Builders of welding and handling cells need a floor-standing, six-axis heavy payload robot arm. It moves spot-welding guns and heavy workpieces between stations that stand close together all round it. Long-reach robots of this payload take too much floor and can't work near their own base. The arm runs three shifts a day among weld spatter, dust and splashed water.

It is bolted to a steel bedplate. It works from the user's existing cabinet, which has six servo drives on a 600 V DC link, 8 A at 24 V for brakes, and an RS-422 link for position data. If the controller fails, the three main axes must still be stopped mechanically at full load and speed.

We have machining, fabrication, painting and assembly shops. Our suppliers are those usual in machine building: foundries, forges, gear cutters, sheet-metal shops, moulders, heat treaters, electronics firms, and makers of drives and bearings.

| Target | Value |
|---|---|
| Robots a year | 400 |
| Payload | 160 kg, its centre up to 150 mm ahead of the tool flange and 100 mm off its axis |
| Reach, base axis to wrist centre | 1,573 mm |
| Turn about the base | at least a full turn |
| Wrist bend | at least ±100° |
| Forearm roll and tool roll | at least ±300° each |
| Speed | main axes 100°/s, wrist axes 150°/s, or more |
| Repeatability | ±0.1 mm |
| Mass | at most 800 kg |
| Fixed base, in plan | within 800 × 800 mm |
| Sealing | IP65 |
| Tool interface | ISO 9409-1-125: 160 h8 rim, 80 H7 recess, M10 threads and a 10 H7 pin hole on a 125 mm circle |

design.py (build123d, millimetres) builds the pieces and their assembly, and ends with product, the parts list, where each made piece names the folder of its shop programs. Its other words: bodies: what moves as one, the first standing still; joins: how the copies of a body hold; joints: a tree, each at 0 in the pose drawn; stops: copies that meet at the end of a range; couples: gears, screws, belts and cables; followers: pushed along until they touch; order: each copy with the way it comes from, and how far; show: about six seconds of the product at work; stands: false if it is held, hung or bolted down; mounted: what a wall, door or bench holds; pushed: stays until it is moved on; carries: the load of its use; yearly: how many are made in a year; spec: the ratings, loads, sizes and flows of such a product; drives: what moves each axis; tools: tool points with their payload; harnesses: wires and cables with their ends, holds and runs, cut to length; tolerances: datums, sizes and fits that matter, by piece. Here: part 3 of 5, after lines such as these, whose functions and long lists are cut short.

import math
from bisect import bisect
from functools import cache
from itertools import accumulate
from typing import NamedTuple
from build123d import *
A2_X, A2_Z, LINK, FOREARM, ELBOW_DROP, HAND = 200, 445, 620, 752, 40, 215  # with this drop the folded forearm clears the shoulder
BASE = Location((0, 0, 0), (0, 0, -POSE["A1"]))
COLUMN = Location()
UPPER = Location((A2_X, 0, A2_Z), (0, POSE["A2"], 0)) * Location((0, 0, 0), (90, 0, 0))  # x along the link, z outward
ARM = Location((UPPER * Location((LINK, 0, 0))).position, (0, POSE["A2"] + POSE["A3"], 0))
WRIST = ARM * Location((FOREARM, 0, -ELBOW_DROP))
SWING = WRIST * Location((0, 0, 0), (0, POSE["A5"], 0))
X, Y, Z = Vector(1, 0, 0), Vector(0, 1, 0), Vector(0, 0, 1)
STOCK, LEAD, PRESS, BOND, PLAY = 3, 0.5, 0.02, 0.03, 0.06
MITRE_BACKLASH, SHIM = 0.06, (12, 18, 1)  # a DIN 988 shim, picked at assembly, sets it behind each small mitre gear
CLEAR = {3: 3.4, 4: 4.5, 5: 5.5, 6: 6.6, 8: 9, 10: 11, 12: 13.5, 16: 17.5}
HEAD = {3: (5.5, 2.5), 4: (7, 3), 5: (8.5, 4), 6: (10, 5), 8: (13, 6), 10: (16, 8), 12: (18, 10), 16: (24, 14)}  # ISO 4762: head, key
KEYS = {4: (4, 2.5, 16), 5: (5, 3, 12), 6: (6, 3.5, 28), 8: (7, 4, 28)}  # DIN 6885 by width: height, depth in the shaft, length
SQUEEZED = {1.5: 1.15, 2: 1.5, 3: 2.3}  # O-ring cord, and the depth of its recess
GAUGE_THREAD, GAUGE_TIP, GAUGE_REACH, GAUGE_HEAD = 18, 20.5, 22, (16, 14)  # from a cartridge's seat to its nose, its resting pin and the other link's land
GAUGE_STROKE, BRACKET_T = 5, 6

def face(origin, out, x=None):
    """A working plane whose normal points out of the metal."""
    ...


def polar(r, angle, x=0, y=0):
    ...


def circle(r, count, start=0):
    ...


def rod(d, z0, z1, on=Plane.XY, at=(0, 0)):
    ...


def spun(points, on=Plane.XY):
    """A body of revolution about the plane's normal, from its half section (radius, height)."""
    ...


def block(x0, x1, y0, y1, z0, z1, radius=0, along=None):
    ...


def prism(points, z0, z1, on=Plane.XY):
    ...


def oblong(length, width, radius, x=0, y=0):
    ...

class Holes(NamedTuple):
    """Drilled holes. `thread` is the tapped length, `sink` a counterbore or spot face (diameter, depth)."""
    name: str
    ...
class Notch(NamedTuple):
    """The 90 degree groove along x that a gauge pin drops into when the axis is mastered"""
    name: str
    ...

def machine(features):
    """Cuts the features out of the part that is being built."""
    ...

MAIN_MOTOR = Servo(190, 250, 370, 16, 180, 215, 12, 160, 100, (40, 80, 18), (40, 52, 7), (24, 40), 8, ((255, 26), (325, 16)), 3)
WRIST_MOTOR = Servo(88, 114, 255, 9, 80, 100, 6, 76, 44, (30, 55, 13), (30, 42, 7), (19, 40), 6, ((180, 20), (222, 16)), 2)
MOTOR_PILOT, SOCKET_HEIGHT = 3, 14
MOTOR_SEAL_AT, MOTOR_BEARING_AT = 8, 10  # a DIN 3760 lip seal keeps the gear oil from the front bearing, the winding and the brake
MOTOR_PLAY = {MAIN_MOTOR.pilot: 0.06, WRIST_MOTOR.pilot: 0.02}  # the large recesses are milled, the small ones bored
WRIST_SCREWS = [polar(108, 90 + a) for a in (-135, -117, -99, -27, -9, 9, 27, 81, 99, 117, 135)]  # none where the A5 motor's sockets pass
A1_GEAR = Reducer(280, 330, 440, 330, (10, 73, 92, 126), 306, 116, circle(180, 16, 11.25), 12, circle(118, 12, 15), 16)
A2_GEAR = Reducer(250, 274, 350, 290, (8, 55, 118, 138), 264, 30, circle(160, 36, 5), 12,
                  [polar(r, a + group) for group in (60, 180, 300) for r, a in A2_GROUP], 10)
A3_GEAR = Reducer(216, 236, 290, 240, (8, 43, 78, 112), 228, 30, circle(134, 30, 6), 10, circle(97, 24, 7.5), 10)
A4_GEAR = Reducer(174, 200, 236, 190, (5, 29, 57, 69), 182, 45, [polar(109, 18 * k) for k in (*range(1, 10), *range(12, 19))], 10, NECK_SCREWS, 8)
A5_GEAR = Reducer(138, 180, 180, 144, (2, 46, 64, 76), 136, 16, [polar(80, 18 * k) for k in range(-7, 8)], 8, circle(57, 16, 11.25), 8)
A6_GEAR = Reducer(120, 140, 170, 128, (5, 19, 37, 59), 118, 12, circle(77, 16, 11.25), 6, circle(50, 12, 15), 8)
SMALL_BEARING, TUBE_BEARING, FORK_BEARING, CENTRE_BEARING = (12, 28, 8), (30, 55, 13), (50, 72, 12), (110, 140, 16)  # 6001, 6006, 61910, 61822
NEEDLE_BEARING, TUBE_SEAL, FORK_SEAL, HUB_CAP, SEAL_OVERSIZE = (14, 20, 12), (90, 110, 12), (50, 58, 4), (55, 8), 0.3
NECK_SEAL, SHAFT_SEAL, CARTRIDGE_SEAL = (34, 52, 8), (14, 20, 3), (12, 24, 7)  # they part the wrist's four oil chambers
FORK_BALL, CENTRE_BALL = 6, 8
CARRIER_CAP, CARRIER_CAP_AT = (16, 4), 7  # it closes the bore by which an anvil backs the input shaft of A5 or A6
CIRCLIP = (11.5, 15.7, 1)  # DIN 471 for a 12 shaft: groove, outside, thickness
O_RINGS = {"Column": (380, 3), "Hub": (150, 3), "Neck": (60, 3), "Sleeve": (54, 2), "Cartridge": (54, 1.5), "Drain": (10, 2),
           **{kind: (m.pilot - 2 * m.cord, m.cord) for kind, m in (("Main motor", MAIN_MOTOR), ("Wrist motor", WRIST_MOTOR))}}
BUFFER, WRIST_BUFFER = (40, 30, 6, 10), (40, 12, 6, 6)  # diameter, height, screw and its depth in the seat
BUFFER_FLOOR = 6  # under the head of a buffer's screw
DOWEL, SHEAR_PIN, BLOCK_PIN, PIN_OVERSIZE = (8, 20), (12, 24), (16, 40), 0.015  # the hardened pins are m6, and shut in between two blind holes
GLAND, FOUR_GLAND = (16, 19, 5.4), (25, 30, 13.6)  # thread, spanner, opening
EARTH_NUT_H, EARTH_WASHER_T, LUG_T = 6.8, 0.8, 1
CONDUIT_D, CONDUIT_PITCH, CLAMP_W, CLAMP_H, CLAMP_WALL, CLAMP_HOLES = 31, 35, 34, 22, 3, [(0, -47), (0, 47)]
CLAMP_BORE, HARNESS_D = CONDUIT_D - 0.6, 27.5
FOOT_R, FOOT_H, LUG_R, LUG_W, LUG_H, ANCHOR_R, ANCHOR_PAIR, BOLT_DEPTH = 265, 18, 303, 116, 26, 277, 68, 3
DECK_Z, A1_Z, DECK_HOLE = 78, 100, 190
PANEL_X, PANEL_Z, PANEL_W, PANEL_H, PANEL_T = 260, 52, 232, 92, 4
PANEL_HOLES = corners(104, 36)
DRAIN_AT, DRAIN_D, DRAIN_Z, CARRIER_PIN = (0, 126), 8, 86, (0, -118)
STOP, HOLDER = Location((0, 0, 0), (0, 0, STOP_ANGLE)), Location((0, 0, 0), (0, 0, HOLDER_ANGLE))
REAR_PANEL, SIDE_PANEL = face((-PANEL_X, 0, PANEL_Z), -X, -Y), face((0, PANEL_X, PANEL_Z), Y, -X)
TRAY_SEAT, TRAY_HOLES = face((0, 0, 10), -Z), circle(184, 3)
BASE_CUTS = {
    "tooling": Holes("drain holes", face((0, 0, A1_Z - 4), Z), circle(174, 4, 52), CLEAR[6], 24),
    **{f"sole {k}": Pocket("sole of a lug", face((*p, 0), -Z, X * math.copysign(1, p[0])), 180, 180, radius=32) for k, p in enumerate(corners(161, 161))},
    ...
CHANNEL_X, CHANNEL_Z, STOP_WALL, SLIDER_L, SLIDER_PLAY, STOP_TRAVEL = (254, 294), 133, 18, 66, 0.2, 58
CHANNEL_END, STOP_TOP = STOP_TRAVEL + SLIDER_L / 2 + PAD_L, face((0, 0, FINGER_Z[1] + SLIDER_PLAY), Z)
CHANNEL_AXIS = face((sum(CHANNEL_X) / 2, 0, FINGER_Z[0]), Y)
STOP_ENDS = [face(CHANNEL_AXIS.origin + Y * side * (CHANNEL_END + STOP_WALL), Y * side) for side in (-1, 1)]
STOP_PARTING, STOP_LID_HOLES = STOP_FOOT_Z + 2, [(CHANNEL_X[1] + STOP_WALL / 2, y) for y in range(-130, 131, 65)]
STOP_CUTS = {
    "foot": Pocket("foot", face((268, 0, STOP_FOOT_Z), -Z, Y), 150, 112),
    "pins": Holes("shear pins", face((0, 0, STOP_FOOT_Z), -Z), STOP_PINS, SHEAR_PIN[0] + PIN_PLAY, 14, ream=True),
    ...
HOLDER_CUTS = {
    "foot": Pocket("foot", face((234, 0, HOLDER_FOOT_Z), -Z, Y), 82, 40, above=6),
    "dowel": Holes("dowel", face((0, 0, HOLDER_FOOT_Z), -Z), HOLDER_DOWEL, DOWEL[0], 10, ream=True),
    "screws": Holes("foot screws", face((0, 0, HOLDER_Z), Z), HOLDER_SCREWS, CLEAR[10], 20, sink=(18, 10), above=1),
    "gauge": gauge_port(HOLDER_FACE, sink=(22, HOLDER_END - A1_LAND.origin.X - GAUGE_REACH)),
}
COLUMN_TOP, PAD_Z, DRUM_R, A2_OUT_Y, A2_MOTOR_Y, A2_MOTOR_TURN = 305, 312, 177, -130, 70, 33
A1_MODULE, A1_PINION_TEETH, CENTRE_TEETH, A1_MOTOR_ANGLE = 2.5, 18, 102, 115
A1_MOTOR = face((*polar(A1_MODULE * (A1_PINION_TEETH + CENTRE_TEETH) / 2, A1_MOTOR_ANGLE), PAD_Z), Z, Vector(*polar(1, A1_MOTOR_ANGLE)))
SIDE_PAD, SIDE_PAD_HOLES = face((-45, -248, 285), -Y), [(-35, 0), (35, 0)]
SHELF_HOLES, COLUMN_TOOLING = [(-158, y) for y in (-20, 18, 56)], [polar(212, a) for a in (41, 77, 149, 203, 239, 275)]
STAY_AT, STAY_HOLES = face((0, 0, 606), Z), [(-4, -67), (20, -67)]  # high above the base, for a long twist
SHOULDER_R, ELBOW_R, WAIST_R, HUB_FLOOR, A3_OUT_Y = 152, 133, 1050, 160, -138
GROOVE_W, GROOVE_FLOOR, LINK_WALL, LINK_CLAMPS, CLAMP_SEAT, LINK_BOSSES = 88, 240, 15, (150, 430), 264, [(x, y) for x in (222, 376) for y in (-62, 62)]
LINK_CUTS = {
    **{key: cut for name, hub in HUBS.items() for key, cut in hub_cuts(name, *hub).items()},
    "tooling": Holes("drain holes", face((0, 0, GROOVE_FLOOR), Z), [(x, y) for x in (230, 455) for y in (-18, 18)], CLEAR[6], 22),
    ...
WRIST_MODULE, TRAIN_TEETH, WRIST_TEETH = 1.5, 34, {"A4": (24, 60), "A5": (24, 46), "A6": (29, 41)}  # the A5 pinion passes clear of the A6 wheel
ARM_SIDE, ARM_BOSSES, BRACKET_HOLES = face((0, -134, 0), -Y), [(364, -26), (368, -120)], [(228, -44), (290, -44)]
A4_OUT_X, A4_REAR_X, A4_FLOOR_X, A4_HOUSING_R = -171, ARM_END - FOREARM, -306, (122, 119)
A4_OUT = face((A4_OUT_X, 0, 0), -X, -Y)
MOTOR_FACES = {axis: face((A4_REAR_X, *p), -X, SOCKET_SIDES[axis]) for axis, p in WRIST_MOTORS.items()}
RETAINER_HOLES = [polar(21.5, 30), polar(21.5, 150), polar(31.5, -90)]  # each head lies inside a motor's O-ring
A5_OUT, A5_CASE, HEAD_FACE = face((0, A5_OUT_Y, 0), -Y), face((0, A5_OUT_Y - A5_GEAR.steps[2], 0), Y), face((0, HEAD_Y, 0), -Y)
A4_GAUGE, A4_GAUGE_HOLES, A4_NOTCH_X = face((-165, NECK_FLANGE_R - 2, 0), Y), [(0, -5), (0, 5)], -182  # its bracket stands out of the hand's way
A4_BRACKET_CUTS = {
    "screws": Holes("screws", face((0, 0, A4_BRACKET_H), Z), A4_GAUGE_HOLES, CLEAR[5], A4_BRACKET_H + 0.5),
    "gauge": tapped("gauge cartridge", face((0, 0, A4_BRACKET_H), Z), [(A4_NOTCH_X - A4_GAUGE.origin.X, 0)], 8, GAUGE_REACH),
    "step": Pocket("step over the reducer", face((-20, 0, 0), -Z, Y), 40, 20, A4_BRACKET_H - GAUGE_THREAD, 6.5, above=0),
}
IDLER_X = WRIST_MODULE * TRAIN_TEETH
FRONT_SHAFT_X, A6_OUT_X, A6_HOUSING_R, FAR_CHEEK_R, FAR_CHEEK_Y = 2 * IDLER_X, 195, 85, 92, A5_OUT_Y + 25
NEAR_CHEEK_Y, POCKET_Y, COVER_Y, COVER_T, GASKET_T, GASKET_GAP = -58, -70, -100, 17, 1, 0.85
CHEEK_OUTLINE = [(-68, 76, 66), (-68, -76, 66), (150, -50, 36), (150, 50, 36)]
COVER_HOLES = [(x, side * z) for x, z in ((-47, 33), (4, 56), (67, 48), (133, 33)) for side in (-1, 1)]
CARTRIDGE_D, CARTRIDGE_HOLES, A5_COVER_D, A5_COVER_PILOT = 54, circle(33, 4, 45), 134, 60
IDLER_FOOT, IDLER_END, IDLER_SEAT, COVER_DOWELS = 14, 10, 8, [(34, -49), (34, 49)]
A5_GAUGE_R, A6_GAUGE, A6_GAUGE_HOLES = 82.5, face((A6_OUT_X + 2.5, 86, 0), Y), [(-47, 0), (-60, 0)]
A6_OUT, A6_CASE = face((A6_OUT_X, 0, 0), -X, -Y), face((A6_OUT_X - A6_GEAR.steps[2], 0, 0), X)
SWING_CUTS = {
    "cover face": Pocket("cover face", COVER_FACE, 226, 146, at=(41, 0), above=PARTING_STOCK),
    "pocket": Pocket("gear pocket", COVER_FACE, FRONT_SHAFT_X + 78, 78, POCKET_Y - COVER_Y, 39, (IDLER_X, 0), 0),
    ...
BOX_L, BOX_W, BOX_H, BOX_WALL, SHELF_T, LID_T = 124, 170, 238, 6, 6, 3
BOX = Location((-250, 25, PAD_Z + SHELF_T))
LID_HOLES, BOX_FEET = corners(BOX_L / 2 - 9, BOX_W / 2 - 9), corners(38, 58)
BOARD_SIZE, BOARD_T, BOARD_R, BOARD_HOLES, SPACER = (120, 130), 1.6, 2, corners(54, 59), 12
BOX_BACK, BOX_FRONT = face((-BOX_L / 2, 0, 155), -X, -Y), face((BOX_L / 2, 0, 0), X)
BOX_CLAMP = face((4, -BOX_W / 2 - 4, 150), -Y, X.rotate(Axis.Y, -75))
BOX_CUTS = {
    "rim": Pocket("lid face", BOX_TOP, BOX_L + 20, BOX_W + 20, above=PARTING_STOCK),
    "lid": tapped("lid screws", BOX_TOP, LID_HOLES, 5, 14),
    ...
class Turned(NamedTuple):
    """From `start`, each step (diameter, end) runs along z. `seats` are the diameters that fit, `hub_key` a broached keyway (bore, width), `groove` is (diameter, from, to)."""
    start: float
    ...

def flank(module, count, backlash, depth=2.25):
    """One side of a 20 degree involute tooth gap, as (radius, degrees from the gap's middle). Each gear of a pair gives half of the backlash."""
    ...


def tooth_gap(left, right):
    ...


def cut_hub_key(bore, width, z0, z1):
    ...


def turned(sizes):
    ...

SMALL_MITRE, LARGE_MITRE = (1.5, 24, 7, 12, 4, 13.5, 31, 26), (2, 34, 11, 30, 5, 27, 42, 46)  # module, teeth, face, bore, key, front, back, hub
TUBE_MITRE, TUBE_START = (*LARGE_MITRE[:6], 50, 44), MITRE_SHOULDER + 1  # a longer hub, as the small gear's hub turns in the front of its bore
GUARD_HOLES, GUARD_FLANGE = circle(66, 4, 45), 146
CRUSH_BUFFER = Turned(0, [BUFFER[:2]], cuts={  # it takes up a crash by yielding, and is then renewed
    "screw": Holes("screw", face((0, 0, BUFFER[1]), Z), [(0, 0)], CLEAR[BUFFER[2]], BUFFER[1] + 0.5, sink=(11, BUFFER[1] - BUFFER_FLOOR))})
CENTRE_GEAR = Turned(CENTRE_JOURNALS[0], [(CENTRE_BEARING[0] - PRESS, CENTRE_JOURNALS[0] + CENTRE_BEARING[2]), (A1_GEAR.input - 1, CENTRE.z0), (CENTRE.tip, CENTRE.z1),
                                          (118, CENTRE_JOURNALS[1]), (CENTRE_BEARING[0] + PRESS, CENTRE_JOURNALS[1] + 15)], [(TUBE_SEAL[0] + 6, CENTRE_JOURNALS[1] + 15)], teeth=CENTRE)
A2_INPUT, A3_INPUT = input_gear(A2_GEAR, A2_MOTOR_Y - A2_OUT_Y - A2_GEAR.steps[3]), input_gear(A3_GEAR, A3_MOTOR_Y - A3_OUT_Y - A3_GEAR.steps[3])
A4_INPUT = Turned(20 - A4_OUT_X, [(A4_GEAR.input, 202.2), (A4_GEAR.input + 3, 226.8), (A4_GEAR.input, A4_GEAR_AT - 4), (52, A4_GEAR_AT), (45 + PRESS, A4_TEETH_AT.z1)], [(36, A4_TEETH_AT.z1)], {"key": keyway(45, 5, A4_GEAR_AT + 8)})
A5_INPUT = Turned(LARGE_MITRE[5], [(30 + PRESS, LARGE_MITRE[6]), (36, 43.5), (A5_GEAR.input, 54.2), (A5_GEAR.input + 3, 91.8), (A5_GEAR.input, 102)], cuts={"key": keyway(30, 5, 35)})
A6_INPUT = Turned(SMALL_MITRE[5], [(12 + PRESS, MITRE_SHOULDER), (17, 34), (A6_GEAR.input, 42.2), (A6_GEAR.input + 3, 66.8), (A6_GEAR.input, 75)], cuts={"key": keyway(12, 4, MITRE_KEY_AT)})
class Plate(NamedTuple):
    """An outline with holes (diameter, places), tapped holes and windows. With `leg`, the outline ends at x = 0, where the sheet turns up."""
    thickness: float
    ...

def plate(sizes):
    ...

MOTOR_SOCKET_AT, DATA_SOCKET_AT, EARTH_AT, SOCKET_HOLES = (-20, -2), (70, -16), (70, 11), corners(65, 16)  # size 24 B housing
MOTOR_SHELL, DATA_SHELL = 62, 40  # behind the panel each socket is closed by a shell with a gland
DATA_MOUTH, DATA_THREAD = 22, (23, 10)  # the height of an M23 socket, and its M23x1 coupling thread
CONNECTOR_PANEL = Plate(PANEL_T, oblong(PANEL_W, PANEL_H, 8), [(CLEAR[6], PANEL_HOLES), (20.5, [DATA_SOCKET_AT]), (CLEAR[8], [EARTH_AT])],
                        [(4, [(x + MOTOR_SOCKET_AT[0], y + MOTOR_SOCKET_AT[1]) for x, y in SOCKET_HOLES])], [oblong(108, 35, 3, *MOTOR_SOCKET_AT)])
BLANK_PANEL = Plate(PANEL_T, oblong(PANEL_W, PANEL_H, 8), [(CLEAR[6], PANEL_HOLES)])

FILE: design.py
CABLE_TRAY = Plate(2, [(*p, 100) for p in circle(208, 6)], [(CLEAR[6], TRAY_HOLES)])  # it carries the loop of the motor set and drains at its rim
STOP_LID = Plate(BRACKET_T, oblong(28, 2 * CHANNEL_END - 36, 6, CHANNEL_X[1] + 6), [(CLEAR[8], STOP_LID_HOLES)])  # it laps the slider and leaves the pads room to fold
BOX_LID = Plate(LID_T, oblong(BOX_L + 2, BOX_W + 2, 10), [(CLEAR[5], LID_HOLES)])
LID_GASKET = Plate(GASKET_T, oblong(BOX_L, BOX_W, 9), [(CLEAR[5], LID_HOLES)], windows=[oblong(BOX_L - 14, BOX_W - 14, 26)])
COVER_GASKET = Plate(GASKET_T, CHEEK_OUTLINE, [(CLEAR[6], COVER_HOLES), (CLEAR[8], COVER_DOWELS)], windows=[[(-59, -16, 10), (-24, -39, 20), (141, -39, 38), (141, 39, 38), (-24, 39, 20), (-59, 16, 10)]])
BOX_SCREWS = [(BOX.position.X + x, BOX.position.Y - y) for x, y in BOX_CUTS["feet"].points]
BOX_SHELF = Plate(SHELF_T, [(-310, -56, 8), (-250, -56, 8), (-244, -40, 8), (-146, -40, 8), (-146, 72, 8), (-244, 76, 8), (-250, 106, 8), (-310, 106, 8)],
                  [(CLEAR[8], SHELF_HOLES), (CLEAR[6], BOX_SCREWS)])
COLUMN_CLAMP_AT, COLUMN_CLAMP_TURN, ARM_CLAMP_AT, ARM_CLAMP_TURN, SHELF_Z = (-44, 76), -13, (37, -14), -12, 70
COLUMN_BRACKET = Plate(BRACKET_T, [(-104, -16, 4), (62, -16, 4), (62, 16, 4), (-42, 16, 6), (-15, 133, 6), (-47, 133, 6), (-74, 16, 6), (-104, 16, 4)],
                       [(CLEAR[10], SIDE_PAD_HOLES)], [(6, [polar(y, 90 + COLUMN_CLAMP_TURN, *COLUMN_CLAMP_AT) for _, y in CLAMP_HOLES])])
ARM_BRACKET_PLACE = Plane((254, ARM_SIDE.origin.Y - BRACKET_T, SHELF_Z - 2.5 * BRACKET_T), Z, Y)
ARM_BRACKET = Plate(BRACKET_T, [(0, -70), (0, 43), (-60, 43, 10), (-80, 52, 6), (-116, 52, 6), (-116, -70, 6)],
                    [(CLEAR[10], [(z - ARM_BRACKET_PLACE.origin.Z, x - ARM_BRACKET_PLACE.origin.X) for x, z in BRACKET_HOLES])],
                    leg=Plate(BRACKET_T, [(0, -70), (42, -70, 6), (62, 43, 6), (0, 43)],
                              taps=[(6, [polar(y, 90 + ARM_CLAMP_TURN, *ARM_CLAMP_AT) for _, y in CLAMP_HOLES])]))
STAY_PLACE, STAY_CLAMP_AT = Plane(STAY_AT.origin - X * 23, -X, Z), (26, CONDUIT_PITCH / 2)  # the motor set rises beside the axis of A1
CABLE_STAY = Plate(BRACKET_T, [(0, 50), (0, 84), (-54, 84, 6), (-54, 50, 6)], [(CLEAR[8], [(STAY_PLACE.origin.X - x, -y) for x, y in STAY_HOLES])],
                   leg=Plate(BRACKET_T, [(0, 50), (14, 50, 6), (14, -40, 6), (42, -40, 6), (42, 84, 6), (0, 84)], taps=[(6, [polar(y, 90, *STAY_CLAMP_AT) for _, y in CLAMP_HOLES])]))
A6_GAUGE_BRACKET = Plate(BRACKET_T, oblong(78, 20, 4, -30), [(CLEAR[5], A6_GAUGE_HOLES)], [(8, [(0, 0)])])
BEARING_RETAINER = Plate(4, [(-9, -38, 6), (9, -38, 6), (32, 0, 10), (19, 22, 8), (-19, 22, 8), (-32, 0, 10)], [(23, [(0, 0)])], [(4, RETAINER_HOLES)])  # the pinions pass its flanks
BOARD = Plate(BOARD_T, oblong(*BOARD_SIZE, BOARD_R), [(3.2, BOARD_HOLES)])
BOARD_PLUGS = {"data": (-45, -25), "A1": (15, 5), "A2": (15, -15), "A3": (-36, 48), "A4": (-14, 48), "A5": (-36, 32), "A6": (-14, 32), "probe": (24, -48)}  # J1 to J8
RESOLVER_CORES = ["REF+", "REF-", "{}_SIN+", "{}_SIN-", "{}_COS+", "{}_COS-", "{}_TEMP", "GND"]  # four twisted pairs


def make_connector_panel():
    return plate(CONNECTOR_PANEL)


def make_cable_tray():
    return plate(CABLE_TRAY)


def make_blank_panel():
    return plate(BLANK_PANEL)


def make_stop_lid():
    return plate(STOP_LID)


def make_box_lid():
    return plate(BOX_LID)


def make_lid_gasket():
    return plate(LID_GASKET)


def make_cover_gasket():
    return plate(COVER_GASKET)


def make_box_shelf():
    return plate(BOX_SHELF)


def make_column_bracket():
    return plate(COLUMN_BRACKET)


def make_arm_bracket():
    return plate(ARM_BRACKET)


def make_cable_stay():
    return plate(CABLE_STAY)


def make_a6_gauge_bracket():
    return plate(A6_GAUGE_BRACKET)


def make_bearing_retainer():
    return plate(BEARING_RETAINER)


def make_resolver_board():
    return plate(BOARD)


def make_tube_gasket():
    with BuildPart() as gasket:
        with BuildSketch():
            Circle(GUARD_FLANGE / 2)
            Circle(A1_GEAR.input / 2, mode=Mode.SUBTRACT)
            with Locations(*GUARD_HOLES):
                Circle(CLEAR[6] / 2, mode=Mode.SUBTRACT)
        extrude(amount=GASKET_T)
    return gasket.part

def clamp_bores(d, length):
    return [rod(d, -length / 2, length / 2, Plane.YZ, (side * CONDUIT_PITCH / 2, 0)) for side in (-1, 1)]


def make_clamp_half():
    """Two of these, face to face, grip both conduits."""
    reach = CLAMP_HOLES[1][1]
    with BuildPart() as clamp:
        add(clamp_bores(CLAMP_BORE + 2 * CLAMP_WALL, CLAMP_W + 2))
        add(block(-CLAMP_W, CLAMP_W, -reach - 20, reach + 20, 0, CLAMP_WALL))
        with BuildSketch():
            RectangleRounded(CLAMP_W, 2 * reach + 16, 6)
        extrude(amount=CLAMP_H, taper=1.5, mode=Mode.INTERSECT)
        with BuildSketch(), Locations(*CLAMP_HOLES):
            Circle(6.2)
        extrude(amount=CLAMP_H, taper=1)
        add(clamp_bores(CLAMP_BORE, CLAMP_W + 2), mode=Mode.SUBTRACT)
        with Locations(*CLAMP_HOLES):
            Cone(3.6, 3.3, CLAMP_H, align=(Align.CENTER, Align.CENTER, Align.MIN), mode=Mode.SUBTRACT)
    return clamp.part


# ---------------------------------------------------------------- bought servo motors, insides
def motor_stations(m):
    """Where the stator begins and ends, and where rear bearing, brake, end cap and resolver begin."""
    stator_end = round(0.55 * m.length)
    return m.bearing[2] + 16, stator_end, stator_end + 6, stator_end + m.bearing[2] + 8, round(0.8 * m.length), round(0.86 * m.length)


def motor_frame(m, z0, z1):
    """The square frame, with its corners notched for the screws."""
    inner = m.holes[0][0] - HEAD[m.screw][0] / 2 - 2
    with BuildPart(mode=Mode.PRIVATE) as frame:
        with BuildSketch(Plane.XY.offset(z0)) as outline:
            Rectangle(m.side, 2 * inner)
            Rectangle(2 * inner, m.side)
            chamfer([v for v in outline.vertices() if max(abs(v.X), abs(v.Y)) > inner + 1], m.side / 24)
        extrude(amount=z1 - z0)
        add([rod(d, m.side / 2 - 1, m.side / 2 + SOCKET_HEIGHT, Plane.YZ, (0, z)) for z, d in m.sockets if z0 < z < z1])
    return frame.part


def motor_housing(m):
    start, end, rear, brake, cap, _ = motor_stations(m)
    shaft, seat, width = m.bearing
    with BuildPart() as housing:
        with BuildSketch():
            Rectangle(m.side, m.side)
            Circle(m.diagonal / 2, mode=Mode.INTERSECT)
            with Locations(*m.holes):
                Circle(CLEAR[m.screw] / 2, mode=Mode.SUBTRACT)
        extrude(amount=m.flange)
        add([motor_frame(m, m.flange, cap), rod(m.pilot - MOTOR_PLAY[m.pilot], -MOTOR_PILOT, 0)])
        add([rod(shaft + 1, -MOTOR_PILOT, cap), rod(m.seal[1], -MOTOR_PILOT, MOTOR_SEAL_AT), rod(seat, MOTOR_BEARING_AT, rear + width),
             rod(m.stator, MOTOR_BEARING_AT + width, rear), rod(m.stator - 8, brake, cap)], mode=Mode.SUBTRACT)
    return housing.part


def motor_cap(m):
    *_, cap, _ = motor_stations(m)
    with BuildPart() as end:
        add(motor_frame(m, cap, m.length))
        add(rod(m.stator - 8, cap, m.length - 5), mode=Mode.SUBTRACT)
    return end.part


def motor_stator(m):
    start, end, *_ = motor_stations(m)
    with BuildPart() as stator:
        with BuildSketch(Plane.XY.offset(start)):
            Circle(m.stator / 2)
            Circle(m.rotor / 2 + 0.8, mode=Mode.SUBTRACT)
            with PolarLocations((m.stator + m.rotor) / 4 - 1, 12):
                Rectangle((m.stator - m.rotor) / 4, m.rotor / 10, mode=Mode.SUBTRACT)
        extrude(amount=end - start)
    return stator.part


def motor_rotor(m):
    start, end, *_ = motor_stations(m)
    with BuildPart() as rotor:
        add([rod(m.bearing[0] - PLAY, 0, m.length - 12), rod(m.rotor, start + 12, end - 8)])
        add(rod(m.shank[0], 0, m.shank[1]), mode=Mode.SUBTRACT)
        cut_hub_key(m.shank[0], m.key, 0, m.shank[1])
    return rotor.part


def tube(bore, d, z0, z1):
    with BuildPart() as part:
        with BuildSketch(Plane.XY.offset(z0)):
            Circle(d / 2)
            if bore:
                Circle(bore / 2, mode=Mode.SUBTRACT)
        extrude(amount=z1 - z0)
    return part.part


def motor_bearing(m):
    return tube(*m.bearing[:2], 0, m.bearing[2])


def motor_brake(m):
    *_, brake, cap, _ = motor_stations(m)
    return tube(m.bearing[0] + 0.4, m.stator - 8, brake, cap - 2)


def motor_resolver(m):
    return tube(m.bearing[0] + 0.6, m.bearing[1], motor_stations(m)[5], m.length - 5)


def make_main_motor_housing():
    return motor_housing(MAIN_MOTOR)


def make_main_motor_cap():
    return motor_cap(MAIN_MOTOR)


def make_main_motor_stator():
    return motor_stator(MAIN_MOTOR)


def make_main_motor_rotor():
    return motor_rotor(MAIN_MOTOR)


def make_main_motor_bearing():
    return motor_bearing(MAIN_MOTOR)


def make_main_motor_seal():
    return shaft_seal(*MAIN_MOTOR.seal)


def make_main_motor_brake():
    return motor_brake(MAIN_MOTOR)


def make_main_motor_resolver():
    return motor_resolver(MAIN_MOTOR)


def make_wrist_motor_housing():
    return motor_housing(WRIST_MOTOR)


def make_wrist_motor_cap():
    return motor_cap(WRIST_MOTOR)


def make_wrist_motor_stator():
    return motor_stator(WRIST_MOTOR)


def make_wrist_motor_rotor():
    return motor_rotor(WRIST_MOTOR)


def make_wrist_motor_bearing():
    return motor_bearing(WRIST_MOTOR)


def make_wrist_motor_seal():
    return shaft_seal(*WRIST_MOTOR.seal)


def make_wrist_motor_brake():
    return motor_brake(WRIST_MOTOR)


def make_wrist_motor_resolver():
    return motor_resolver(WRIST_MOTOR)


# ---------------------------------------------------------------- bought cycloidal reducers, insides
RING_PINS, SEAL_SECTION, SEAL_LIP, CORD = 40, 6, 0.9, 2.5


def crank_sizes(g):
    """Shaft, cam, eccentricity and the carrier's posts."""
    return round(0.1 * g.inside), round(0.15 * g.inside), round(0.006 * g.inside, 1), round(0.19 * g.inside)


def planet_floor(g):
    """Where the carrier ends under the planet gears; A1's holds the centre gear's lower bearing."""
    return CENTRE_GEAR.outside[0][1] - A1_Z if g is A1_GEAR else g.steps[3] - g.layout[1] / 2


def reducer_case(g):
    nose, front, back, length = g.steps
    plate, section, *_ = g.layout
    seal, groove = g.output / 2 + SEAL_SECTION, g.pilot / 2 - 0.8 * CORD
    with BuildPart() as case:
        with BuildSketch(Plane.XZ):
            outside = [(g.nose / 2, nose), (g.nose / 2, front), (g.flange / 2, front)] if g.flange > g.nose else [(g.nose / 2, nose)]
            pilot = (g.pilot - PLAY) / 2
            Polygon((seal, nose), *outside, (g.flange / 2, back), (pilot, back), (pilot, back + 3), (groove, back + 3), (groove, back + 6.4), (pilot, back + 6.4),
                    (pilot, length - 1), (pilot - 1, length), (g.inside / 2, length), (g.inside / 2, plate + 1), (seal, plate + 1), align=None)
        revolve(axis=Axis.Z)
        add([rod(g.case_screw if g is A5_GEAR else CLEAR[g.case_screw], front - 6, back, at=p) for p in g.case_holes], mode=Mode.SUBTRACT)
        add([rod(0.036 * g.inside, plate + section + 2, length - section - 1, at=p) for p in circle(g.inside / 2, RING_PINS, 4.5)])
        if g is A4_GEAR:
            add([rod(HEAD[8][0] + 1, front, back, at=(-y, z)) for y, z in WRIST_SCREWS], mode=Mode.SUBTRACT)
            machine({"notch": Notch("A4 notch", face((-g.nose / 2, 0, A4_OUT_X - A4_NOTCH_X), -X, Z), 6)})
        if g is A5_GEAR:
            machine({"notch": Notch("A5 notch", face((A5_GAUGE_R + 4, 0, nose), -Z))})
    return case.part


def reducer_carrier(g):
    plate, section, journal, radius, _ = g.layout
    shaft, _, _, post = crank_sizes(g)
    length = g.steps[3]
    with BuildPart() as carrier:
        add([rod(g.output - PLAY, 0, plate), rod(journal - PLAY, plate, plate + section + 1), rod(journal - PLAY, length - section, length)])
        add([rod(post, plate, length, at=p) for p in circle(radius, 3, 60)])
        add(rod(g.input + 0.2, plate if g in (A5_GEAR, A6_GEAR) else 0, length), mode=Mode.SUBTRACT)
        add([rod(shaft, plate + 2, length, at=p) for p in circle(radius, 3)] + [rod(journal - 5, planet_floor(g), length)], mode=Mode.SUBTRACT)
        add([rod(g.output_screw, 0, plate - 1, at=p) for p in g.output_holes], mode=Mode.SUBTRACT)
        if g is A1_GEAR:
            add([rod(6, 0, 14, at=p) for p in GUARD_HOLES] + [rod(SHEAR_PIN[0], 0, 14, at=CARRIER_PIN)], mode=Mode.SUBTRACT)
            add([rod(CENTRE_BEARING[1], CENTRE_GEAR.start - A1_Z, length), rod(CENTRE_BEARING[1] - 10, length - section, length)], mode=Mode.SUBTRACT)
            sump = g.steps[0] + 9 + DRAIN_D / 2  # the oil way opens just above the seal
            add([rod(DRAIN_D - 1, 0, sump, at=DRAIN_AT), rod(DRAIN_D, -DRAIN_D, 20, face((*DRAIN_AT, sump), Y))], mode=Mode.SUBTRACT)
        if g is A5_GEAR:
            add(rod(A5_COVER_PILOT, 0, 6), mode=Mode.SUBTRACT)
        if g in (A5_GEAR, A6_GEAR):
            add(rod(CARRIER_CAP[0], 0, plate), mode=Mode.SUBTRACT)
    return carrier.part


def reducer_disc(g):
    *_, radius, width = g.layout
    _, cam, throw, post = crank_sizes(g)
    lobes, crest = RING_PINS - 1, 0.482 * g.inside - throw - 0.3
    with BuildPart() as disc:
        with BuildSketch():
            with BuildLine():
                for k in range(2 * lobes):
                    ThreePointArc(*(polar(crest - throw + throw * (-1) ** k * (n == 1), 90 * (2 * k + n) / lobes) for n in range(3)))
            make_face()
            Circle(g.input / 2 + throw + 2, mode=Mode.SUBTRACT)
            with PolarLocations(radius, 3):
                Circle(cam / 2, mode=Mode.SUBTRACT)
            with PolarLocations(radius, 3, start_angle=60):
                Circle(post / 2 + throw + 0.5, mode=Mode.SUBTRACT)
        extrude(amount=width - 0.6)
    return disc.part


def disc_places(g):
    plate, section, *_, width = g.layout
    return [Location((side * crank_sizes(g)[2], 0, plate + section + 2 + k * width)) for k, side in enumerate((1, -1))]


def reducer_crank(g):
    plate, section, _, radius, width = g.layout
    shaft, cam, *_ = crank_sizes(g)
    with BuildPart() as crank:
        add(rod(shaft, plate + 2, g.steps[3] - 1))
        add([rod(cam, 0, width).moved(place) for place in disc_places(g)])
        add(rod(2 * radius - g.input - 1, planet_floor(g) + 0.5, planet_floor(g) + section / 2 - 0.5))
    return crank.part


def reducer_bearing(g):
    _, section, journal, *_ = g.layout
    return tube(journal, g.inside, 0, section)


def reducer_seal(g):
    return tube(g.output - 2 * SEAL_LIP, g.output + 2 * SEAL_SECTION, g.steps[0] + 1, g.steps[0] + 9)


def o_ring(bore, cord):
    with BuildPart() as seal:
        Torus((bore + cord) / 2, cord / 2)
    return seal.part


def make_a1_reducer_case():
    return reducer_case(A1_GEAR)


def make_a1_reducer_carrier():
    return reducer_carrier(A1_GEAR)


def make_a1_reducer_disc():
    return reducer_disc(A1_GEAR)


def make_a1_reducer_crank():
    return reducer_crank(A1_GEAR)


def make_a1_reducer_bearing():
    return reducer_bearing(A1_GEAR)


def make_a1_reducer_seal():
    return reducer_seal(A1_GEAR)


def make_a1_reducer_input():
    return turned(CENTRE_GEAR)


def make_a1_reducer_input_bearing():
    return tube(*CENTRE_BEARING[:2], 0, CENTRE_BEARING[2])


def make_a1_o_ring():
    return o_ring(A1_GEAR.pilot - 1.6 * CORD, CORD)


def make_a2_reducer_case():
    return reducer_case(A2_GEAR)


def make_a2_reducer_carrier():
    return reducer_carrier(A2_GEAR)


def make_a2_reducer_disc():
    return reducer_disc(A2_GEAR)


def make_a2_reducer_crank():
    return reducer_crank(A2_GEAR)


def make_a2_reducer_bearing():
    return reducer_bearing(A2_GEAR)


def make_a2_reducer_seal():
    return reducer_seal(A2_GEAR)


def make_a2_reducer_input():
    return turned(A2_INPUT)


def make_a2_o_ring():
    return o_ring(A2_GEAR.pilot - 1.6 * CORD, CORD)


def make_a3_reducer_case():
    return reducer_case(A3_GEAR)


def make_a3_reducer_carrier():
    return reducer_carrier(A3_GEAR)


def make_a3_reducer_disc():
    return reducer_disc(A3_GEAR)


def make_a3_reducer_crank():
    return reducer_crank(A3_GEAR)


def make_a3_reducer_bearing():
    return reducer_bearing(A3_GEAR)


def make_a3_reducer_seal():
    return reducer_seal(A3_GEAR)


def make_a3_reducer_input():
    return turned(A3_INPUT)


def make_a3_o_ring():
    return o_ring(A3_GEAR.pilot - 1.6 * CORD, CORD)


def make_a4_reducer_case():
    return reducer_case(A4_GEAR)


def make_a4_reducer_carrier():
    return reducer_carrier(A4_GEAR)


def make_a4_reducer_disc():
    return reducer_disc(A4_GEAR)


def make_a4_reducer_crank():
    return reducer_crank(A4_GEAR)


def make_a4_reducer_bearing():
    return reducer_bearing(A4_GEAR)


def make_a4_reducer_seal():
    return reducer_seal(A4_GEAR)


def make_a4_reducer_input():
    return turned(A4_INPUT)


def make_a4_o_ring():
    return o_ring(A4_GEAR.pilot - 1.6 * CORD, CORD)


def make_a5_reducer_case():
    return reducer_case(A5_GEAR)


def make_a5_reducer_carrier():
    return reducer_carrier(A5_GEAR)


def make_a5_reducer_disc():
    return reducer_disc(A5_GEAR)


def make_a5_reducer_crank():
    return reducer_crank(A5_GEAR)


def make_a5_reducer_bearing():
    return reducer_bearing(A5_GEAR)


def make_a5_reducer_seal():
    return reducer_seal(A5_GEAR)


def make_a5_reducer_input():
    return turned(A5_INPUT)


def make_a5_o_ring():
    return o_ring(A5_GEAR.pilot - 1.6 * CORD, CORD)


def make_a6_reducer_case():
    return reducer_case(A6_GEAR)


def make_a6_reducer_carrier():
    return reducer_carrier(A6_GEAR)


def make_a6_reducer_disc():
    return reducer_disc(A6_GEAR)


def make_a6_reducer_crank():
    return reducer_crank(A6_GEAR)


def make_a6_reducer_bearing():
    return reducer_bearing(A6_GEAR)


def make_a6_reducer_seal():
    return reducer_seal(A6_GEAR)


def make_a6_reducer_input():
    return turned(A6_INPUT)


def make_a6_o_ring():
    return o_ring(A6_GEAR.pilot - 1.6 * CORD, CORD)


# ---------------------------------------------------------------- other bought parts
def mitre_gear(module, count, width, bore, key, front, back, hub):
    """Straight teeth on a 45 degree cone whose apex is the origin"""
    cone = module * count / math.sqrt(2)
    toe = 1 - width / cone
    def on_cone(height, scale):
        return scale * (cone + height) / math.sqrt(2), scale * (cone - height) / math.sqrt(2)
    def gap(scale):
        sides = [[(on_cone(r - cone, scale), way * a * math.sqrt(2)) for r, a in flank(module, count * math.sqrt(2), MITRE_BACKLASH, 2.45)] for way in (1, -1)]
        heel = Plane(Vector(1, 0, 1) * (scale * cone / math.sqrt(2)), z_dir=(1, 0, 1))
        rays = [[Vector(*polar(r, a), z) for (r, z), a in side] for side in sides]
        return tooth_gap(*([p * (scale * cone / p.dot(heel.z_dir)) for p in side] for side in rays))
    with BuildPart() as gear:
        with BuildSketch(Plane.XZ):
            inner, outer = on_cone(-1.7 * module, toe), on_cone(-2.2 * module, 1)
            Polygon((bore / 2, front), (inner[0] - 2, front), inner, on_cone(module, toe), on_cone(module, 1), outer, (hub / 2, outer[1]), (hub / 2, back), (bore / 2, back), align=None)
        revolve(axis=Axis.Z)
        with PolarLocations(0, count, start_angle=180 / count):
            add(Solid.make_loft([gap(toe - 0.03), gap(1.04)], ruled=True), mode=Mode.SUBTRACT)
        cut_hub_key(bore, key, front, back)
    return gear.part


def bearing_ring(sizes, outer):
    bore, d, width = sizes
    split = bore + 0.32 * (d - bore)
    return tube(split + 0.1, d, 0, width) if outer else tube(bore, split, 0, width)


def grooved_ring(sizes, ball, outer):
    """A ring of a floating bearing, whose sliding ring is held by the balls alone. Their row is one piece with the inner ring"""
    bore, d, width = sizes
    with BuildPart() as grooved:
        add(bearing_ring(sizes, outer))
        add(Solid.make_torus((bore + d) / 4, (ball + 0.1 * outer) / 2, Plane.XY.offset(width / 2)), mode=Mode.SUBTRACT if outer else Mode.ADD)
    return grooved.part


def hexagon(across, z0, z1):
    return prism(circle(across / math.sqrt(3), 6), z0, z1)


def make_screw(d, length):
    """ISO 4762, class 12.9; each is set with threadlocker and tightened to torque."""
    head, key = HEAD[d]
    with BuildPart() as screw:
        add(spun([(0, -length), (d / 2 - LEAD, -length), (d / 2, LEAD - length), (d / 2, 0), (head / 2, 0), (head / 2, 0.9 * d), (head / 2 - 0.1 * d, d), (0, d)]))
        add(hexagon(key, 0.45 * d, d), mode=Mode.SUBTRACT)
    return screw.part


def make_bracket_bolt():
    with BuildPart() as bolt:
        add([rod(10, -20, 0), hexagon(16, 0, 6.4)])
    return bolt.part


def make_floor_bolt():
    with BuildPart() as anchor:
        add([rod(24, -LUG_H - BOLT_DEPTH, 0), rod(44, 0, 4), hexagon(36, 4, 19)])
    return anchor.part


def screw_plug(d, length, collar, key):
    with BuildPart() as plug:
        add([rod(d, -length, 0), rod(collar, 0, 3)])
        add(hexagon(key, -3, 3), mode=Mode.SUBTRACT)
    return plug.part


def rubber_buffer(d, height, stud, length):
    with BuildPart() as buffer:
        add([rod(d, 0, height), rod(stud, -length, 0)])
        fillet(buffer.edges().sort_by(Axis.Z)[-1], d / 8)
    return buffer.part


def make_key(width):
    """DIN 6885 A"""
    height, _, length = KEYS[width]
    with BuildPart() as key:
        with BuildSketch():
            SlotOverall(length, width)
        extrude(amount=height)
    return key.part


def cable_gland(d, spanner, bore):
    with BuildPart() as gland:
        add([rod(d, -8, 0), hexagon(spanner, 0, 4), rod(spanner - 2, 4, 20)])
        add(rod(bore, -8, 20), mode=Mode.SUBTRACT)
    return gland.part


def make_cable_gland():
    return cable_gland(*GLAND)


def make_four_cable_gland():
    return cable_gland(*FOUR_GLAND)


def make_board_spacer():
    with BuildPart() as spacer:
        add(hexagon(5.5, 0, SPACER))
        add(rod(3, 0, SPACER), mode=Mode.SUBTRACT)
    return spacer.part


def make_motor_socket():
    with BuildPart() as socket:
        add([block(-70, 70, -21.5, 21.5, 0, 4, 4, Axis.Z), block(-60, 60, -21.5, 21.5, 4, 29, 4, Axis.Z)])
        add([block(-53, 53, -17, 17, 16 - MOTOR_SHELL, 0, 3, Axis.Z), rod(33.5, -MOTOR_SHELL, 0)])
        add([rod(CLEAR[4], 0, 4, at=p) for p in SOCKET_HOLES] + [block(-56, 56, -17.5, 17.5, 14, 29, 2, Axis.Z)], mode=Mode.SUBTRACT)
    return socket.part


def make_data_socket():
    with BuildPart() as socket:
        add([rod(20, -14, 0), hexagon(27, 0, 4), rod(DATA_THREAD[0], 4, DATA_MOUTH)])
        add(rod(18, 10, DATA_MOUTH), mode=Mode.SUBTRACT)
    return socket.part


def make_socket_cap():
    """It seals the probe's socket, which has a plug in it only while the axes are zeroed"""
    d, length = DATA_THREAD
    with BuildPart() as cap:
        add(rod(d + 4, -length, 3))
        add(rod(d, -length, 0), mode=Mode.SUBTRACT)
    return cap.part


def make_socket_shell():
    """It screws on the data socket from behind, as its lock nut, and seals on the cable."""
    length = DATA_SHELL - PANEL_T
    with BuildPart() as shell:
        add([hexagon(24, 0, 6), rod(23, 6, length - 12), hexagon(17, length - 12, length)])
        add([rod(20, 0, 14), rod(GLAND[2], 0, length)], mode=Mode.SUBTRACT)
    return shell.part


def make_harness_bush():
    return tube(HARNESS_D, CONDUIT_D, -CLAMP_W / 2, CLAMP_W / 2)


def make_cable_bush():
    return tube(GLAND[2], CONDUIT_D, -CLAMP_W / 2, CLAMP_W / 2)


def make_earth_stud():
    with BuildPart() as stud:
        add([rod(8, -24, 22), hexagon(13, 0, 5)])
    return stud.part


def nut(d, across, height):
    with BuildPart() as part:
        add(hexagon(across, 0, height))
        add(rod(d, 0, height), mode=Mode.SUBTRACT)
    return part.part


def make_dowel():
    return turned(Turned(0, [DOWEL]))


def make_shear_pin():
    return turned(Turned(0, [(SHEAR_PIN[0] + PIN_OVERSIZE, SHEAR_PIN[1])]))


def make_block_pin():
    return turned(Turned(0, [(BLOCK_PIN[0] + PIN_OVERSIZE, BLOCK_PIN[1])]))


def make_circlip():
    groove, outside, thickness = CIRCLIP
    with BuildPart() as clip:
        with BuildSketch():
            Circle(outside / 2)
            with Locations(*(polar(outside / 2 - 0.4, a) for a in (-22, 22))):
                Circle(1.7)
                Circle(0.85, mode=Mode.SUBTRACT)
            Circle(groove / 2, mode=Mode.SUBTRACT)
            Rectangle(outside, 2, align=(Align.MIN, Align.CENTER), mode=Mode.SUBTRACT)
        extrude(amount=thickness)
    return clip.part


def make_sealing_screw():
    return make_screw(3, 10)


def make_small_mitre_gear():
    return mitre_gear(*SMALL_MITRE)


def make_large_mitre_gear():
    return mitre_gear(*LARGE_MITRE)


def make_tube_mitre_gear():
    return mitre_gear(*TUBE_MITRE)


def make_mitre_shim():
    return tube(SHIM[0] + 0.1, SHIM[1], 0, SHIM[2])


def make_gauge_cartridge():
    """The probe screws on and presses the pin down on the other link; without it a spring inside holds the pin back."""
    d, height = GAUGE_HEAD
    with BuildPart() as cartridge:
        add([rod(8, -GAUGE_THREAD, 0), hexagon(d - 2, 0, 5), rod(d - 4, 5, height)])
        add([rod(3, -GAUGE_THREAD, height), rod(5, height - 6 - GAUGE_STROKE, height - 4)], mode=Mode.SUBTRACT)
    return cartridge.part


def make_gauge_pin():
    with BuildPart() as pin:
        add(spun([(0, -GAUGE_TIP), (0.3, -GAUGE_TIP), (1.5, 1.5 - GAUGE_TIP), (1.5, GAUGE_HEAD[1]), (0, GAUGE_HEAD[1])]))
        add(rod(5, GAUGE_HEAD[1] - 6, GAUGE_HEAD[1] - 4))  # the collar that the spring bears on
    return pin.part


def make_small_bearing_inner():
    return bearing_ring(SMALL_BEARING, False)


def make_small_bearing_outer():
    return bearing_ring(SMALL_BEARING, True)


def make_tube_bearing_inner():
    return bearing_ring(TUBE_BEARING, False)


def make_tube_bearing_outer():
    return bearing_ring(TUBE_BEARING, True)


def make_fork_bearing_inner():
    return grooved_ring(FORK_BEARING, FORK_BALL, False)


def make_fork_bearing_outer():
    return grooved_ring(FORK_BEARING, FORK_BALL, True)


def make_centre_bearing_inner():
    return grooved_ring(CENTRE_BEARING, CENTRE_BALL, False)


def make_centre_bearing_outer():
    return grooved_ring(CENTRE_BEARING, CENTRE_BALL, True)


def make_needle_bearing():
    return tube(*NEEDLE_BEARING[:2], 0, NEEDLE_BEARING[2])


def shaft_seal(bore, d, width):
    """As it is before fitting: the lip under size, the rim over."""
    return tube(bore - (d - bore) / 7, d + SEAL_OVERSIZE, -width, 0)


def make_tube_seal():
    return shaft_seal(*TUBE_SEAL)


def make_fork_seal():
    return shaft_seal(*FORK_SEAL)


def make_neck_seal():
    return shaft_seal(*NECK_SEAL)


def make_shaft_seal():
    return shaft_seal(*SHAFT_SEAL)


def make_cartridge_seal():
    return shaft_seal(*CARTRIDGE_SEAL)


def make_hub_cap():
    with BuildPart() as cap:
        add(rod(HUB_CAP[0] + SEAL_OVERSIZE, -HUB_CAP[1], 0))
        add(rod(36, -1, 0), mode=Mode.SUBTRACT)
    return cap.part


def make_carrier_cap():
    return tube(0, CARRIER_CAP[0] + SEAL_OVERSIZE, 0, CARRIER_CAP[1])


def make_column_o_ring():
    return o_ring(*O_RINGS["Column"])


def make_hub_o_ring():
    return o_ring(*O_RINGS["Hub"])


def make_neck_o_ring():
    return o_ring(*O_RINGS["Neck"])


def make_sleeve_o_ring():
    return o_ring(*O_RINGS["Sleeve"])


def make_cartridge_o_ring():
    return o_ring(*O_RINGS["Cartridge"])


def make_drain_o_ring():
    return o_ring(*O_RINGS["Drain"])


def make_main_motor_o_ring():
    return o_ring(*O_RINGS["Main motor"])


def make_wrist_motor_o_ring():
    return o_ring(*O_RINGS["Wrist motor"])


def make_oil_plug():
    return screw_plug(14, 10, 19, 6)


def make_wrist_buffer():
    return rubber_buffer(*WRIST_BUFFER)


def make_earth_nut():
    return nut(8, 13, EARTH_NUT_H)


def make_earth_washer():
    return tube(8.4, 15, 0, EARTH_WASHER_T)


def make_earth_screw():
    with BuildPart() as screw:
        add([rod(6, -10, 0), hexagon(10, 0, 4)])
    return screw.part


# ---------------------------------------------------------------- places, joins and order of assembly
PLACES, BODIES, JOINS = {}, {}, []
BEDPLATE = Location((0, 0, BOLT_DEPTH))  # the robot stands on the user's bedplate, which takes its bolts


def place(piece, body, *locations):
    """Adds copies of a piece to a body and gives their names."""
    names = []
    for location in locations:
        PLACES.setdefault(piece, []).append(location.location if isinstance(location, Plane) else location)
        names.append(f"{piece}-{len(PLACES[piece])}")
    BODIES.setdefault(body, []).extend(names)
    return names


def copies(piece, shape):
    return [BEDPLATE * location * shape for location in PLACES[piece]]


def xyz(vector):
    return [round(v, 4) for v in vector]


def spot(point):
    return xyz(BEDPLATE.position + Vector(point))


def within(frame, on):
    return Plane(frame * on.location)


def put(names, way=None, travel=60):
    return {"put": names, "from": xyz(way), "travel": travel} if way else {"put": names}


def led_in(names, *moves):
    return {"put": names, "path": [xyz(move) for move in moves]}


def group(name, steps, way, travel):
    return [{"group": name, "steps": steps}, put([f"@{name}"], way, travel)]


def press(a, b):
    JOINS.append([a[0], b[0], "press"])
    return a


def screws(body, seats, d, length, frame=COLUMN):
    seats = [frame * seat for seat in (seats.seats() if isinstance(seats, Holes) else seats)]
    return put(place(f"Screw M{d}x{length}", body, *seats), Plane(seats[0]).z_dir, length + 2)


def seats_on(on, points, height=0, flip=False):
    return [on.location * Location((*p, height), (180 * flip, 0, 0)) for p in points]


def screw_in(piece, body, frame, *features):
    return [put(place(piece, body, *(frame * s for s in holes.seats())), within(frame, holes.on).z_dir, 16) for holes in features]


def fit_gauge(body, seat):
    return put(place("Gauge cartridge", body, seat) + place("Gauge pin", body, seat), Plane(seat).z_dir, GAUGE_REACH)


def fit_wrist_gauges():
    rear, front = WRIST * A4_GAUGE.location, within(SWING, A6_GAUGE)
    return [put(place("A4 gauge bracket", "wrist", rear), Y, 40), screws("wrist", A4_BRACKET_CUTS["screws"], 5, 40, rear), fit_gauge("wrist", rear * A4_BRACKET_CUTS["gauge"].seats()[0]),
            fit_gauge("swing", SWING * SWING_CUTS["A5 gauge"].seats()[0]),
            put(place("A6 gauge bracket", "swing", front), Y, 60), screws("swing", seats_on(front, A6_GAUGE_HOLES, BRACKET_T), 5, 16), fit_gauge("swing", front.offset(BRACKET_T).location)]


def fit_dowels(piece, body, frame, holes, host):
    """Pressed into the host to 2 above the floor of their holes; the mating piece slides over them."""
    on = within(frame, holes.on)
    return put([press(place(piece, body, seat), host)[0] for seat in seats_on(on, holes.points, 2 - holes.depth)], on.z_dir, holes.depth + 6)


def fit_buffers(body, frame, cuts):
    """The screws only keep the buffers on: they are set hand-tight in thread locker."""
    seats = [frame * cuts[f"buffer {k}"].on.location for k in range(2)]
    return [step for seat in seats for step in (put(place("Buffer", body, seat), Plane(seat).z_dir, 20), screws(body, CRUSH_BUFFER.cuts["screw"], BUFFER[2], BUFFER_FLOOR + BUFFER[3], seat))]


def fit_lug(piece, body, name):
    """The nut or screw that clamps an earth wire's ring lug."""
    return put(place(piece, body, LUG_SEATS[name].offset(LUG_T)), LUG_SEATS[name].z_dir, 20)


def fit_shim(body, on):
    return put(place("Mitre shim", body, on.offset(SMALL_MITRE[6])), -on.z_dir, 21)


def lay_o_ring(kind, body, *joints, travel=30):
    """Into the recess under each joint face."""
    return put(place(f"{kind} O ring", body, *(on.offset(-SQUEEZED[O_RINGS[kind][1]] / 2) for on in joints)), joints[0].z_dir, travel)


def fit_key(body, on, slot):
    seat = within(on.location, slot.on.offset(-slot.depth))
    return put(place(f"Key {slot.width}", body, seat), seat.z_dir, slot.depth + 2)


def bearing(kind, on, z, shaft, housing, turning, standing):
    """Both rings of a ball bearing. The inner is pressed on `shaft` and the outer into `housing`; a ring that is given none has a sliding seat."""
    inner, outer = place(f"{kind} bearing inner", turning, on.offset(z)), place(f"{kind} bearing outer", standing, on.offset(z))
    return (press(inner, shaft) if shaft else inner) + (press(outer, housing) if housing else outer)


def meshed(driver, teeth, follower, count, contact):
    """The follower's plane, turned so that a gap meets the driver's tooth, and its turns for one of the driver's."""
    def towards(on):
        return Vector(*tuple(on.to_local_coords(contact))[:2]).normalized()
    def tangent(on):
        return on.y_dir * towards(on).X - on.x_dir * towards(on).Y
    sense = math.copysign(1, tangent(driver).dot(tangent(follower)))
    u, v = (math.degrees(math.atan2(towards(on).Y, towards(on).X)) for on in (driver, follower))
    return Plane(follower.location * Location((0, 0, 0), (0, 0, v + sense * (180 - u * teeth) % 360 / count))), sense * teeth / count


def spur(driver, teeth, follower, count):
    return meshed(driver, teeth, follower, count, (driver.origin + follower.origin) / 2)


def mitre(driver, follower, sizes):
    return meshed(driver, sizes[1], follower, sizes[1], driver.origin + driver.z_dir + follower.z_dir)


def reducer(axis, g, on, standing, turning):
    plate, section, _, radius, _ = g.layout
    name = f"{axis} reducer"
    return (place(f"{name} case", standing, on) + place(f"{name} carrier", turning, on) + place(f"{name} seal", standing, on)
            + place(f"{name} bearing", standing, on.offset(plate + 1), on.offset(g.steps[3] - section))
            + place(f"{name} disc", turning, *(on.location * p for p in disc_places(g))) + place(f"{name} crank", turning, *seats_on(on, circle(radius, 3)))
            + place(f"{axis} O ring", standing, on.offset(g.steps[2] + 4.7)))


MOTORS = {}


def fit_motor(axis, m, on, shaft_on, body, pinion, sizes):
    """The pinion is keyed and set in retaining compound on the bench; four screws hold the motor."""
    kind, rotor_body = "Main motor" if m is MAIN_MOTOR else "Wrist motor", f"{axis} rotor"
    fixed = [name for part in ("housing", "stator", "cap", "brake", "resolver") for name in place(f"{kind} {part}", body, on)]
    bearings = place(f"{kind} bearing", body, on.offset(MOTOR_BEARING_AT), on.offset(motor_stations(m)[2]))
    seal = place(f"{kind} seal", body, on.offset(MOTOR_SEAL_AT))
    rotor, shaft = place(f"{kind} rotor", rotor_body, shaft_on), place(pinion, rotor_body, shaft_on)
    MOTORS[axis] = {"sizes": m, "on": on, "housing": fixed[0], "stator": fixed[1], "cap": fixed[2], "rotor": rotor[0]}
    JOINS.append([*shaft, *rotor, "glue"])
    bench = [put(shaft), fit_key(rotor_body, shaft_on, sizes.cuts["key"]), put(fixed + bearings + seal + rotor, on.z_dir, 50)]
    return [lay_o_ring(kind, body, on.offset(-MOTOR_PILOT)), *group(f"{axis} motor", bench, on.z_dir, 15 - sizes.start),
            screws(body, seats_on(on, m.holes, m.flange), m.screw, 35 if m is MAIN_MOTOR else 20)]


def fit_clamp(body, seat, screw, *way_in):
    """The lower half goes on before the conduits, the upper half and the screws after them."""
    middle = seat.offset(CLAMP_H)
    lower, upper = place("Clamp half", body, middle.location * Location((0, 0, 0), (180, 0, 0)), middle)
    return [*(led_in([half], seat.z_dir * 40, *way_in) for half in (lower, upper)), screws(body, seats_on(middle, CLAMP_HOLES, CLAMP_H), 6, screw)]


SLIDER_AT, REAR_AT, SIDE_AT = within(BASE * STOP, CHANNEL_AXIS), within(BASE, REAR_PANEL), within(BASE, SIDE_PANEL)

A1_AT, A2_AT, A3_AT = face((0, 0, A1_Z), Z), face((A2_X, A2_OUT_Y, A2_Z), Y, Plane(UPPER).x_dir), Plane(ARM.position + Y * A3_OUT_Y, Plane(UPPER).x_dir, Y)
A4_AT, A5_AT, A6_AT = within(WRIST, A4_OUT), within(SWING, A5_OUT), within(SWING, A6_OUT)
ALONG_ARM, ALONG_HAND = Plane(ARM).x_dir, Plane(SWING).x_dir
SHAFTS = within(WRIST, face((0, 0, 0), -X))
A1_ROTOR, A1_STAGE = spur(Plane.XY, CENTRE_TEETH, A1_MOTOR, A1_PINION_TEETH)
WRIST_ROTORS = {axis: spur(SHAFTS, WRIST_TEETH[axis][1], within(WRIST, on), WRIST_TEETH[axis][0]) for axis, on in MOTOR_FACES.items()}
A5_INPUT_AT, A5_STAGE = mitre(SHAFTS, within(WRIST, face((0, 0, 0), Y)), LARGE_MITRE)
CROSS_AT, CROSS_STAGE = mitre(SHAFTS, within(SWING, face((0, 0, 0), -Y)), SMALL_MITRE)
IDLER_AT, _ = spur(CROSS_AT, TRAIN_TEETH, within(SWING, face((IDLER_X, 0, 0), -Y)), TRAIN_TEETH)
FRONT_AT, _ = spur(IDLER_AT, TRAIN_TEETH, within(SWING, face((FRONT_SHAFT_X, 0, 0), -Y)), TRAIN_TEETH)
A6_INPUT_AT, A6_STAGE = mitre(FRONT_AT, within(SWING, face((FRONT_SHAFT_X, 0, 0), X)), SMALL_MITRE)
BOARD_AT = within(BOX, face((BOX_WALL + SPACER - BOX_L / 2, 0, BOX_BACK.origin.Z), X))
STUD_INSIDE = Plane(seats_on(REAR_AT, [EARTH_AT], flip=True)[0])
LUG_SEATS = {"stud": Plane(seats_on(REAR_AT, [EARTH_AT], PANEL_T + 5)[0]),
             "base": Plane(BASE * BASE_CUTS["earth"].seats()[0]), "link": Plane(UPPER * LINK_CUTS["earth"].seats()[0])}
CLAMP_SEATS = [  # body, seat, length of the screws
    ("column", within(BOX, BOX_CLAMP), 55),
    ("column", Plane(SIDE_PAD.location * Location((*COLUMN_CLAMP_AT, BRACKET_T), (0, 0, COLUMN_CLAMP_TURN))), 50),
    *[("link", Plane(UPPER * Location((x, 0, CLAMP_SEAT))), 55) for x in LINK_CLAMPS],
    ("arm", Plane(ARM * ARM_BRACKET_PLACE.location * ARM_BRACKET.leg_plane.location * Location((*ARM_CLAMP_AT, 0), (0, 0, ARM_CLAMP_TURN)) * Location((0, 0, 0), (180, 0, 0))), 50),
    ("column", Plane(STAY_PLACE.location * CABLE_STAY.leg_plane.location * Location((*STAY_CLAMP_AT, BRACKET_T))), 50, X * 60, Y * 500)]
STAY_BORES = {kind: face(CLAMP_SEATS[-1][1].from_local_coords((0, side * CONDUIT_PITCH / 2, CLAMP_H)), Z) for kind, side in (("power", -1), ("data", 1))}


def turn_case(axis, on):
    """A reducer's case keeps the angle of its own link."""
    PLACES[f"{axis} reducer case"][0] = on.location
    return on


def build_stop():
    frame = BASE * STOP
    ends, lid = [within(frame, on) for on in STOP_ENDS], within(frame, STOP_TOP)
    bench = [put(place("Stop housing", "base", frame)), put(place("Stop pad", "base", *(seats_on(on, [(0, 0)], -STOP_WALL, True)[0] for on in ends)), Z, 40),
             *(screws("base", STOP_CUTS[f"end {k}"], 6, 20, frame) for k in range(2))]
    return [fit_dowels("Shear pin", "base", BASE, BASE_CUTS["stop pins"], ["Base-1"]), *group("trailing stop", bench, Z, 60), screws("base", STOP_CUTS["screws"], 12, 40, frame),
            put(place("Stop slider", "slider", frame), Z, 40), put(place("Stop lid", "base", lid), Z, 20), screws("base", seats_on(lid, STOP_LID_HOLES, STOP_LID.thickness), 8, 20)]


def build_base():
    """The base stands on trestles, open below and at both panels, until the robot is wired."""
    base, holder = place("Base", "base", BASE), BASE * HOLDER
    return [put(base), *build_stop(), fit_dowels("Dowel", "base", BASE, BASE_CUTS["holder dowel"], base),
            put(place("Gauge holder", "base", holder), Z, 60), screws("base", HOLDER_CUTS["screws"], 10, 25, holder), fit_gauge("base", holder * HOLDER_CUTS["gauge"].seats()[0]),
            lay_o_ring("Drain", "base", within(BASE, face((*DRAIN_AT, A1_Z), Z)))]


def close_base():
    """The panel comes with the finished motor set, whose plugs go one by one through the base and up the guard tube."""
    out = REAR_AT.z_dir
    panel = [put(place("Connector panel", "base", REAR_AT)),
             *(put(place(piece, "base", *seats_on(REAR_AT, [at], PANEL_T)), out, 30) for piece, at in (("Motor socket", MOTOR_SOCKET_AT), ("Data socket", DATA_SOCKET_AT), ("Earth stud", EARTH_AT))),
             put(place("Socket shell", "base", *seats_on(REAR_AT, [DATA_SOCKET_AT], flip=True)), -out, 20), put(place("Earth washer", "base", STUD_INSIDE), -out, 25),
             put(place("Earth nut", "base", STUD_INSIDE.offset(EARTH_WASHER_T)), -out, 25),
             screws("base", seats_on(REAR_AT, CONNECTOR_PANEL.taps[0][1], PANEL_T + 4), 4, 8)]
    return [*group("connector panel", panel, out, 80), screws("base", seats_on(REAR_AT, PANEL_HOLES, PANEL_T), 6, 14)]
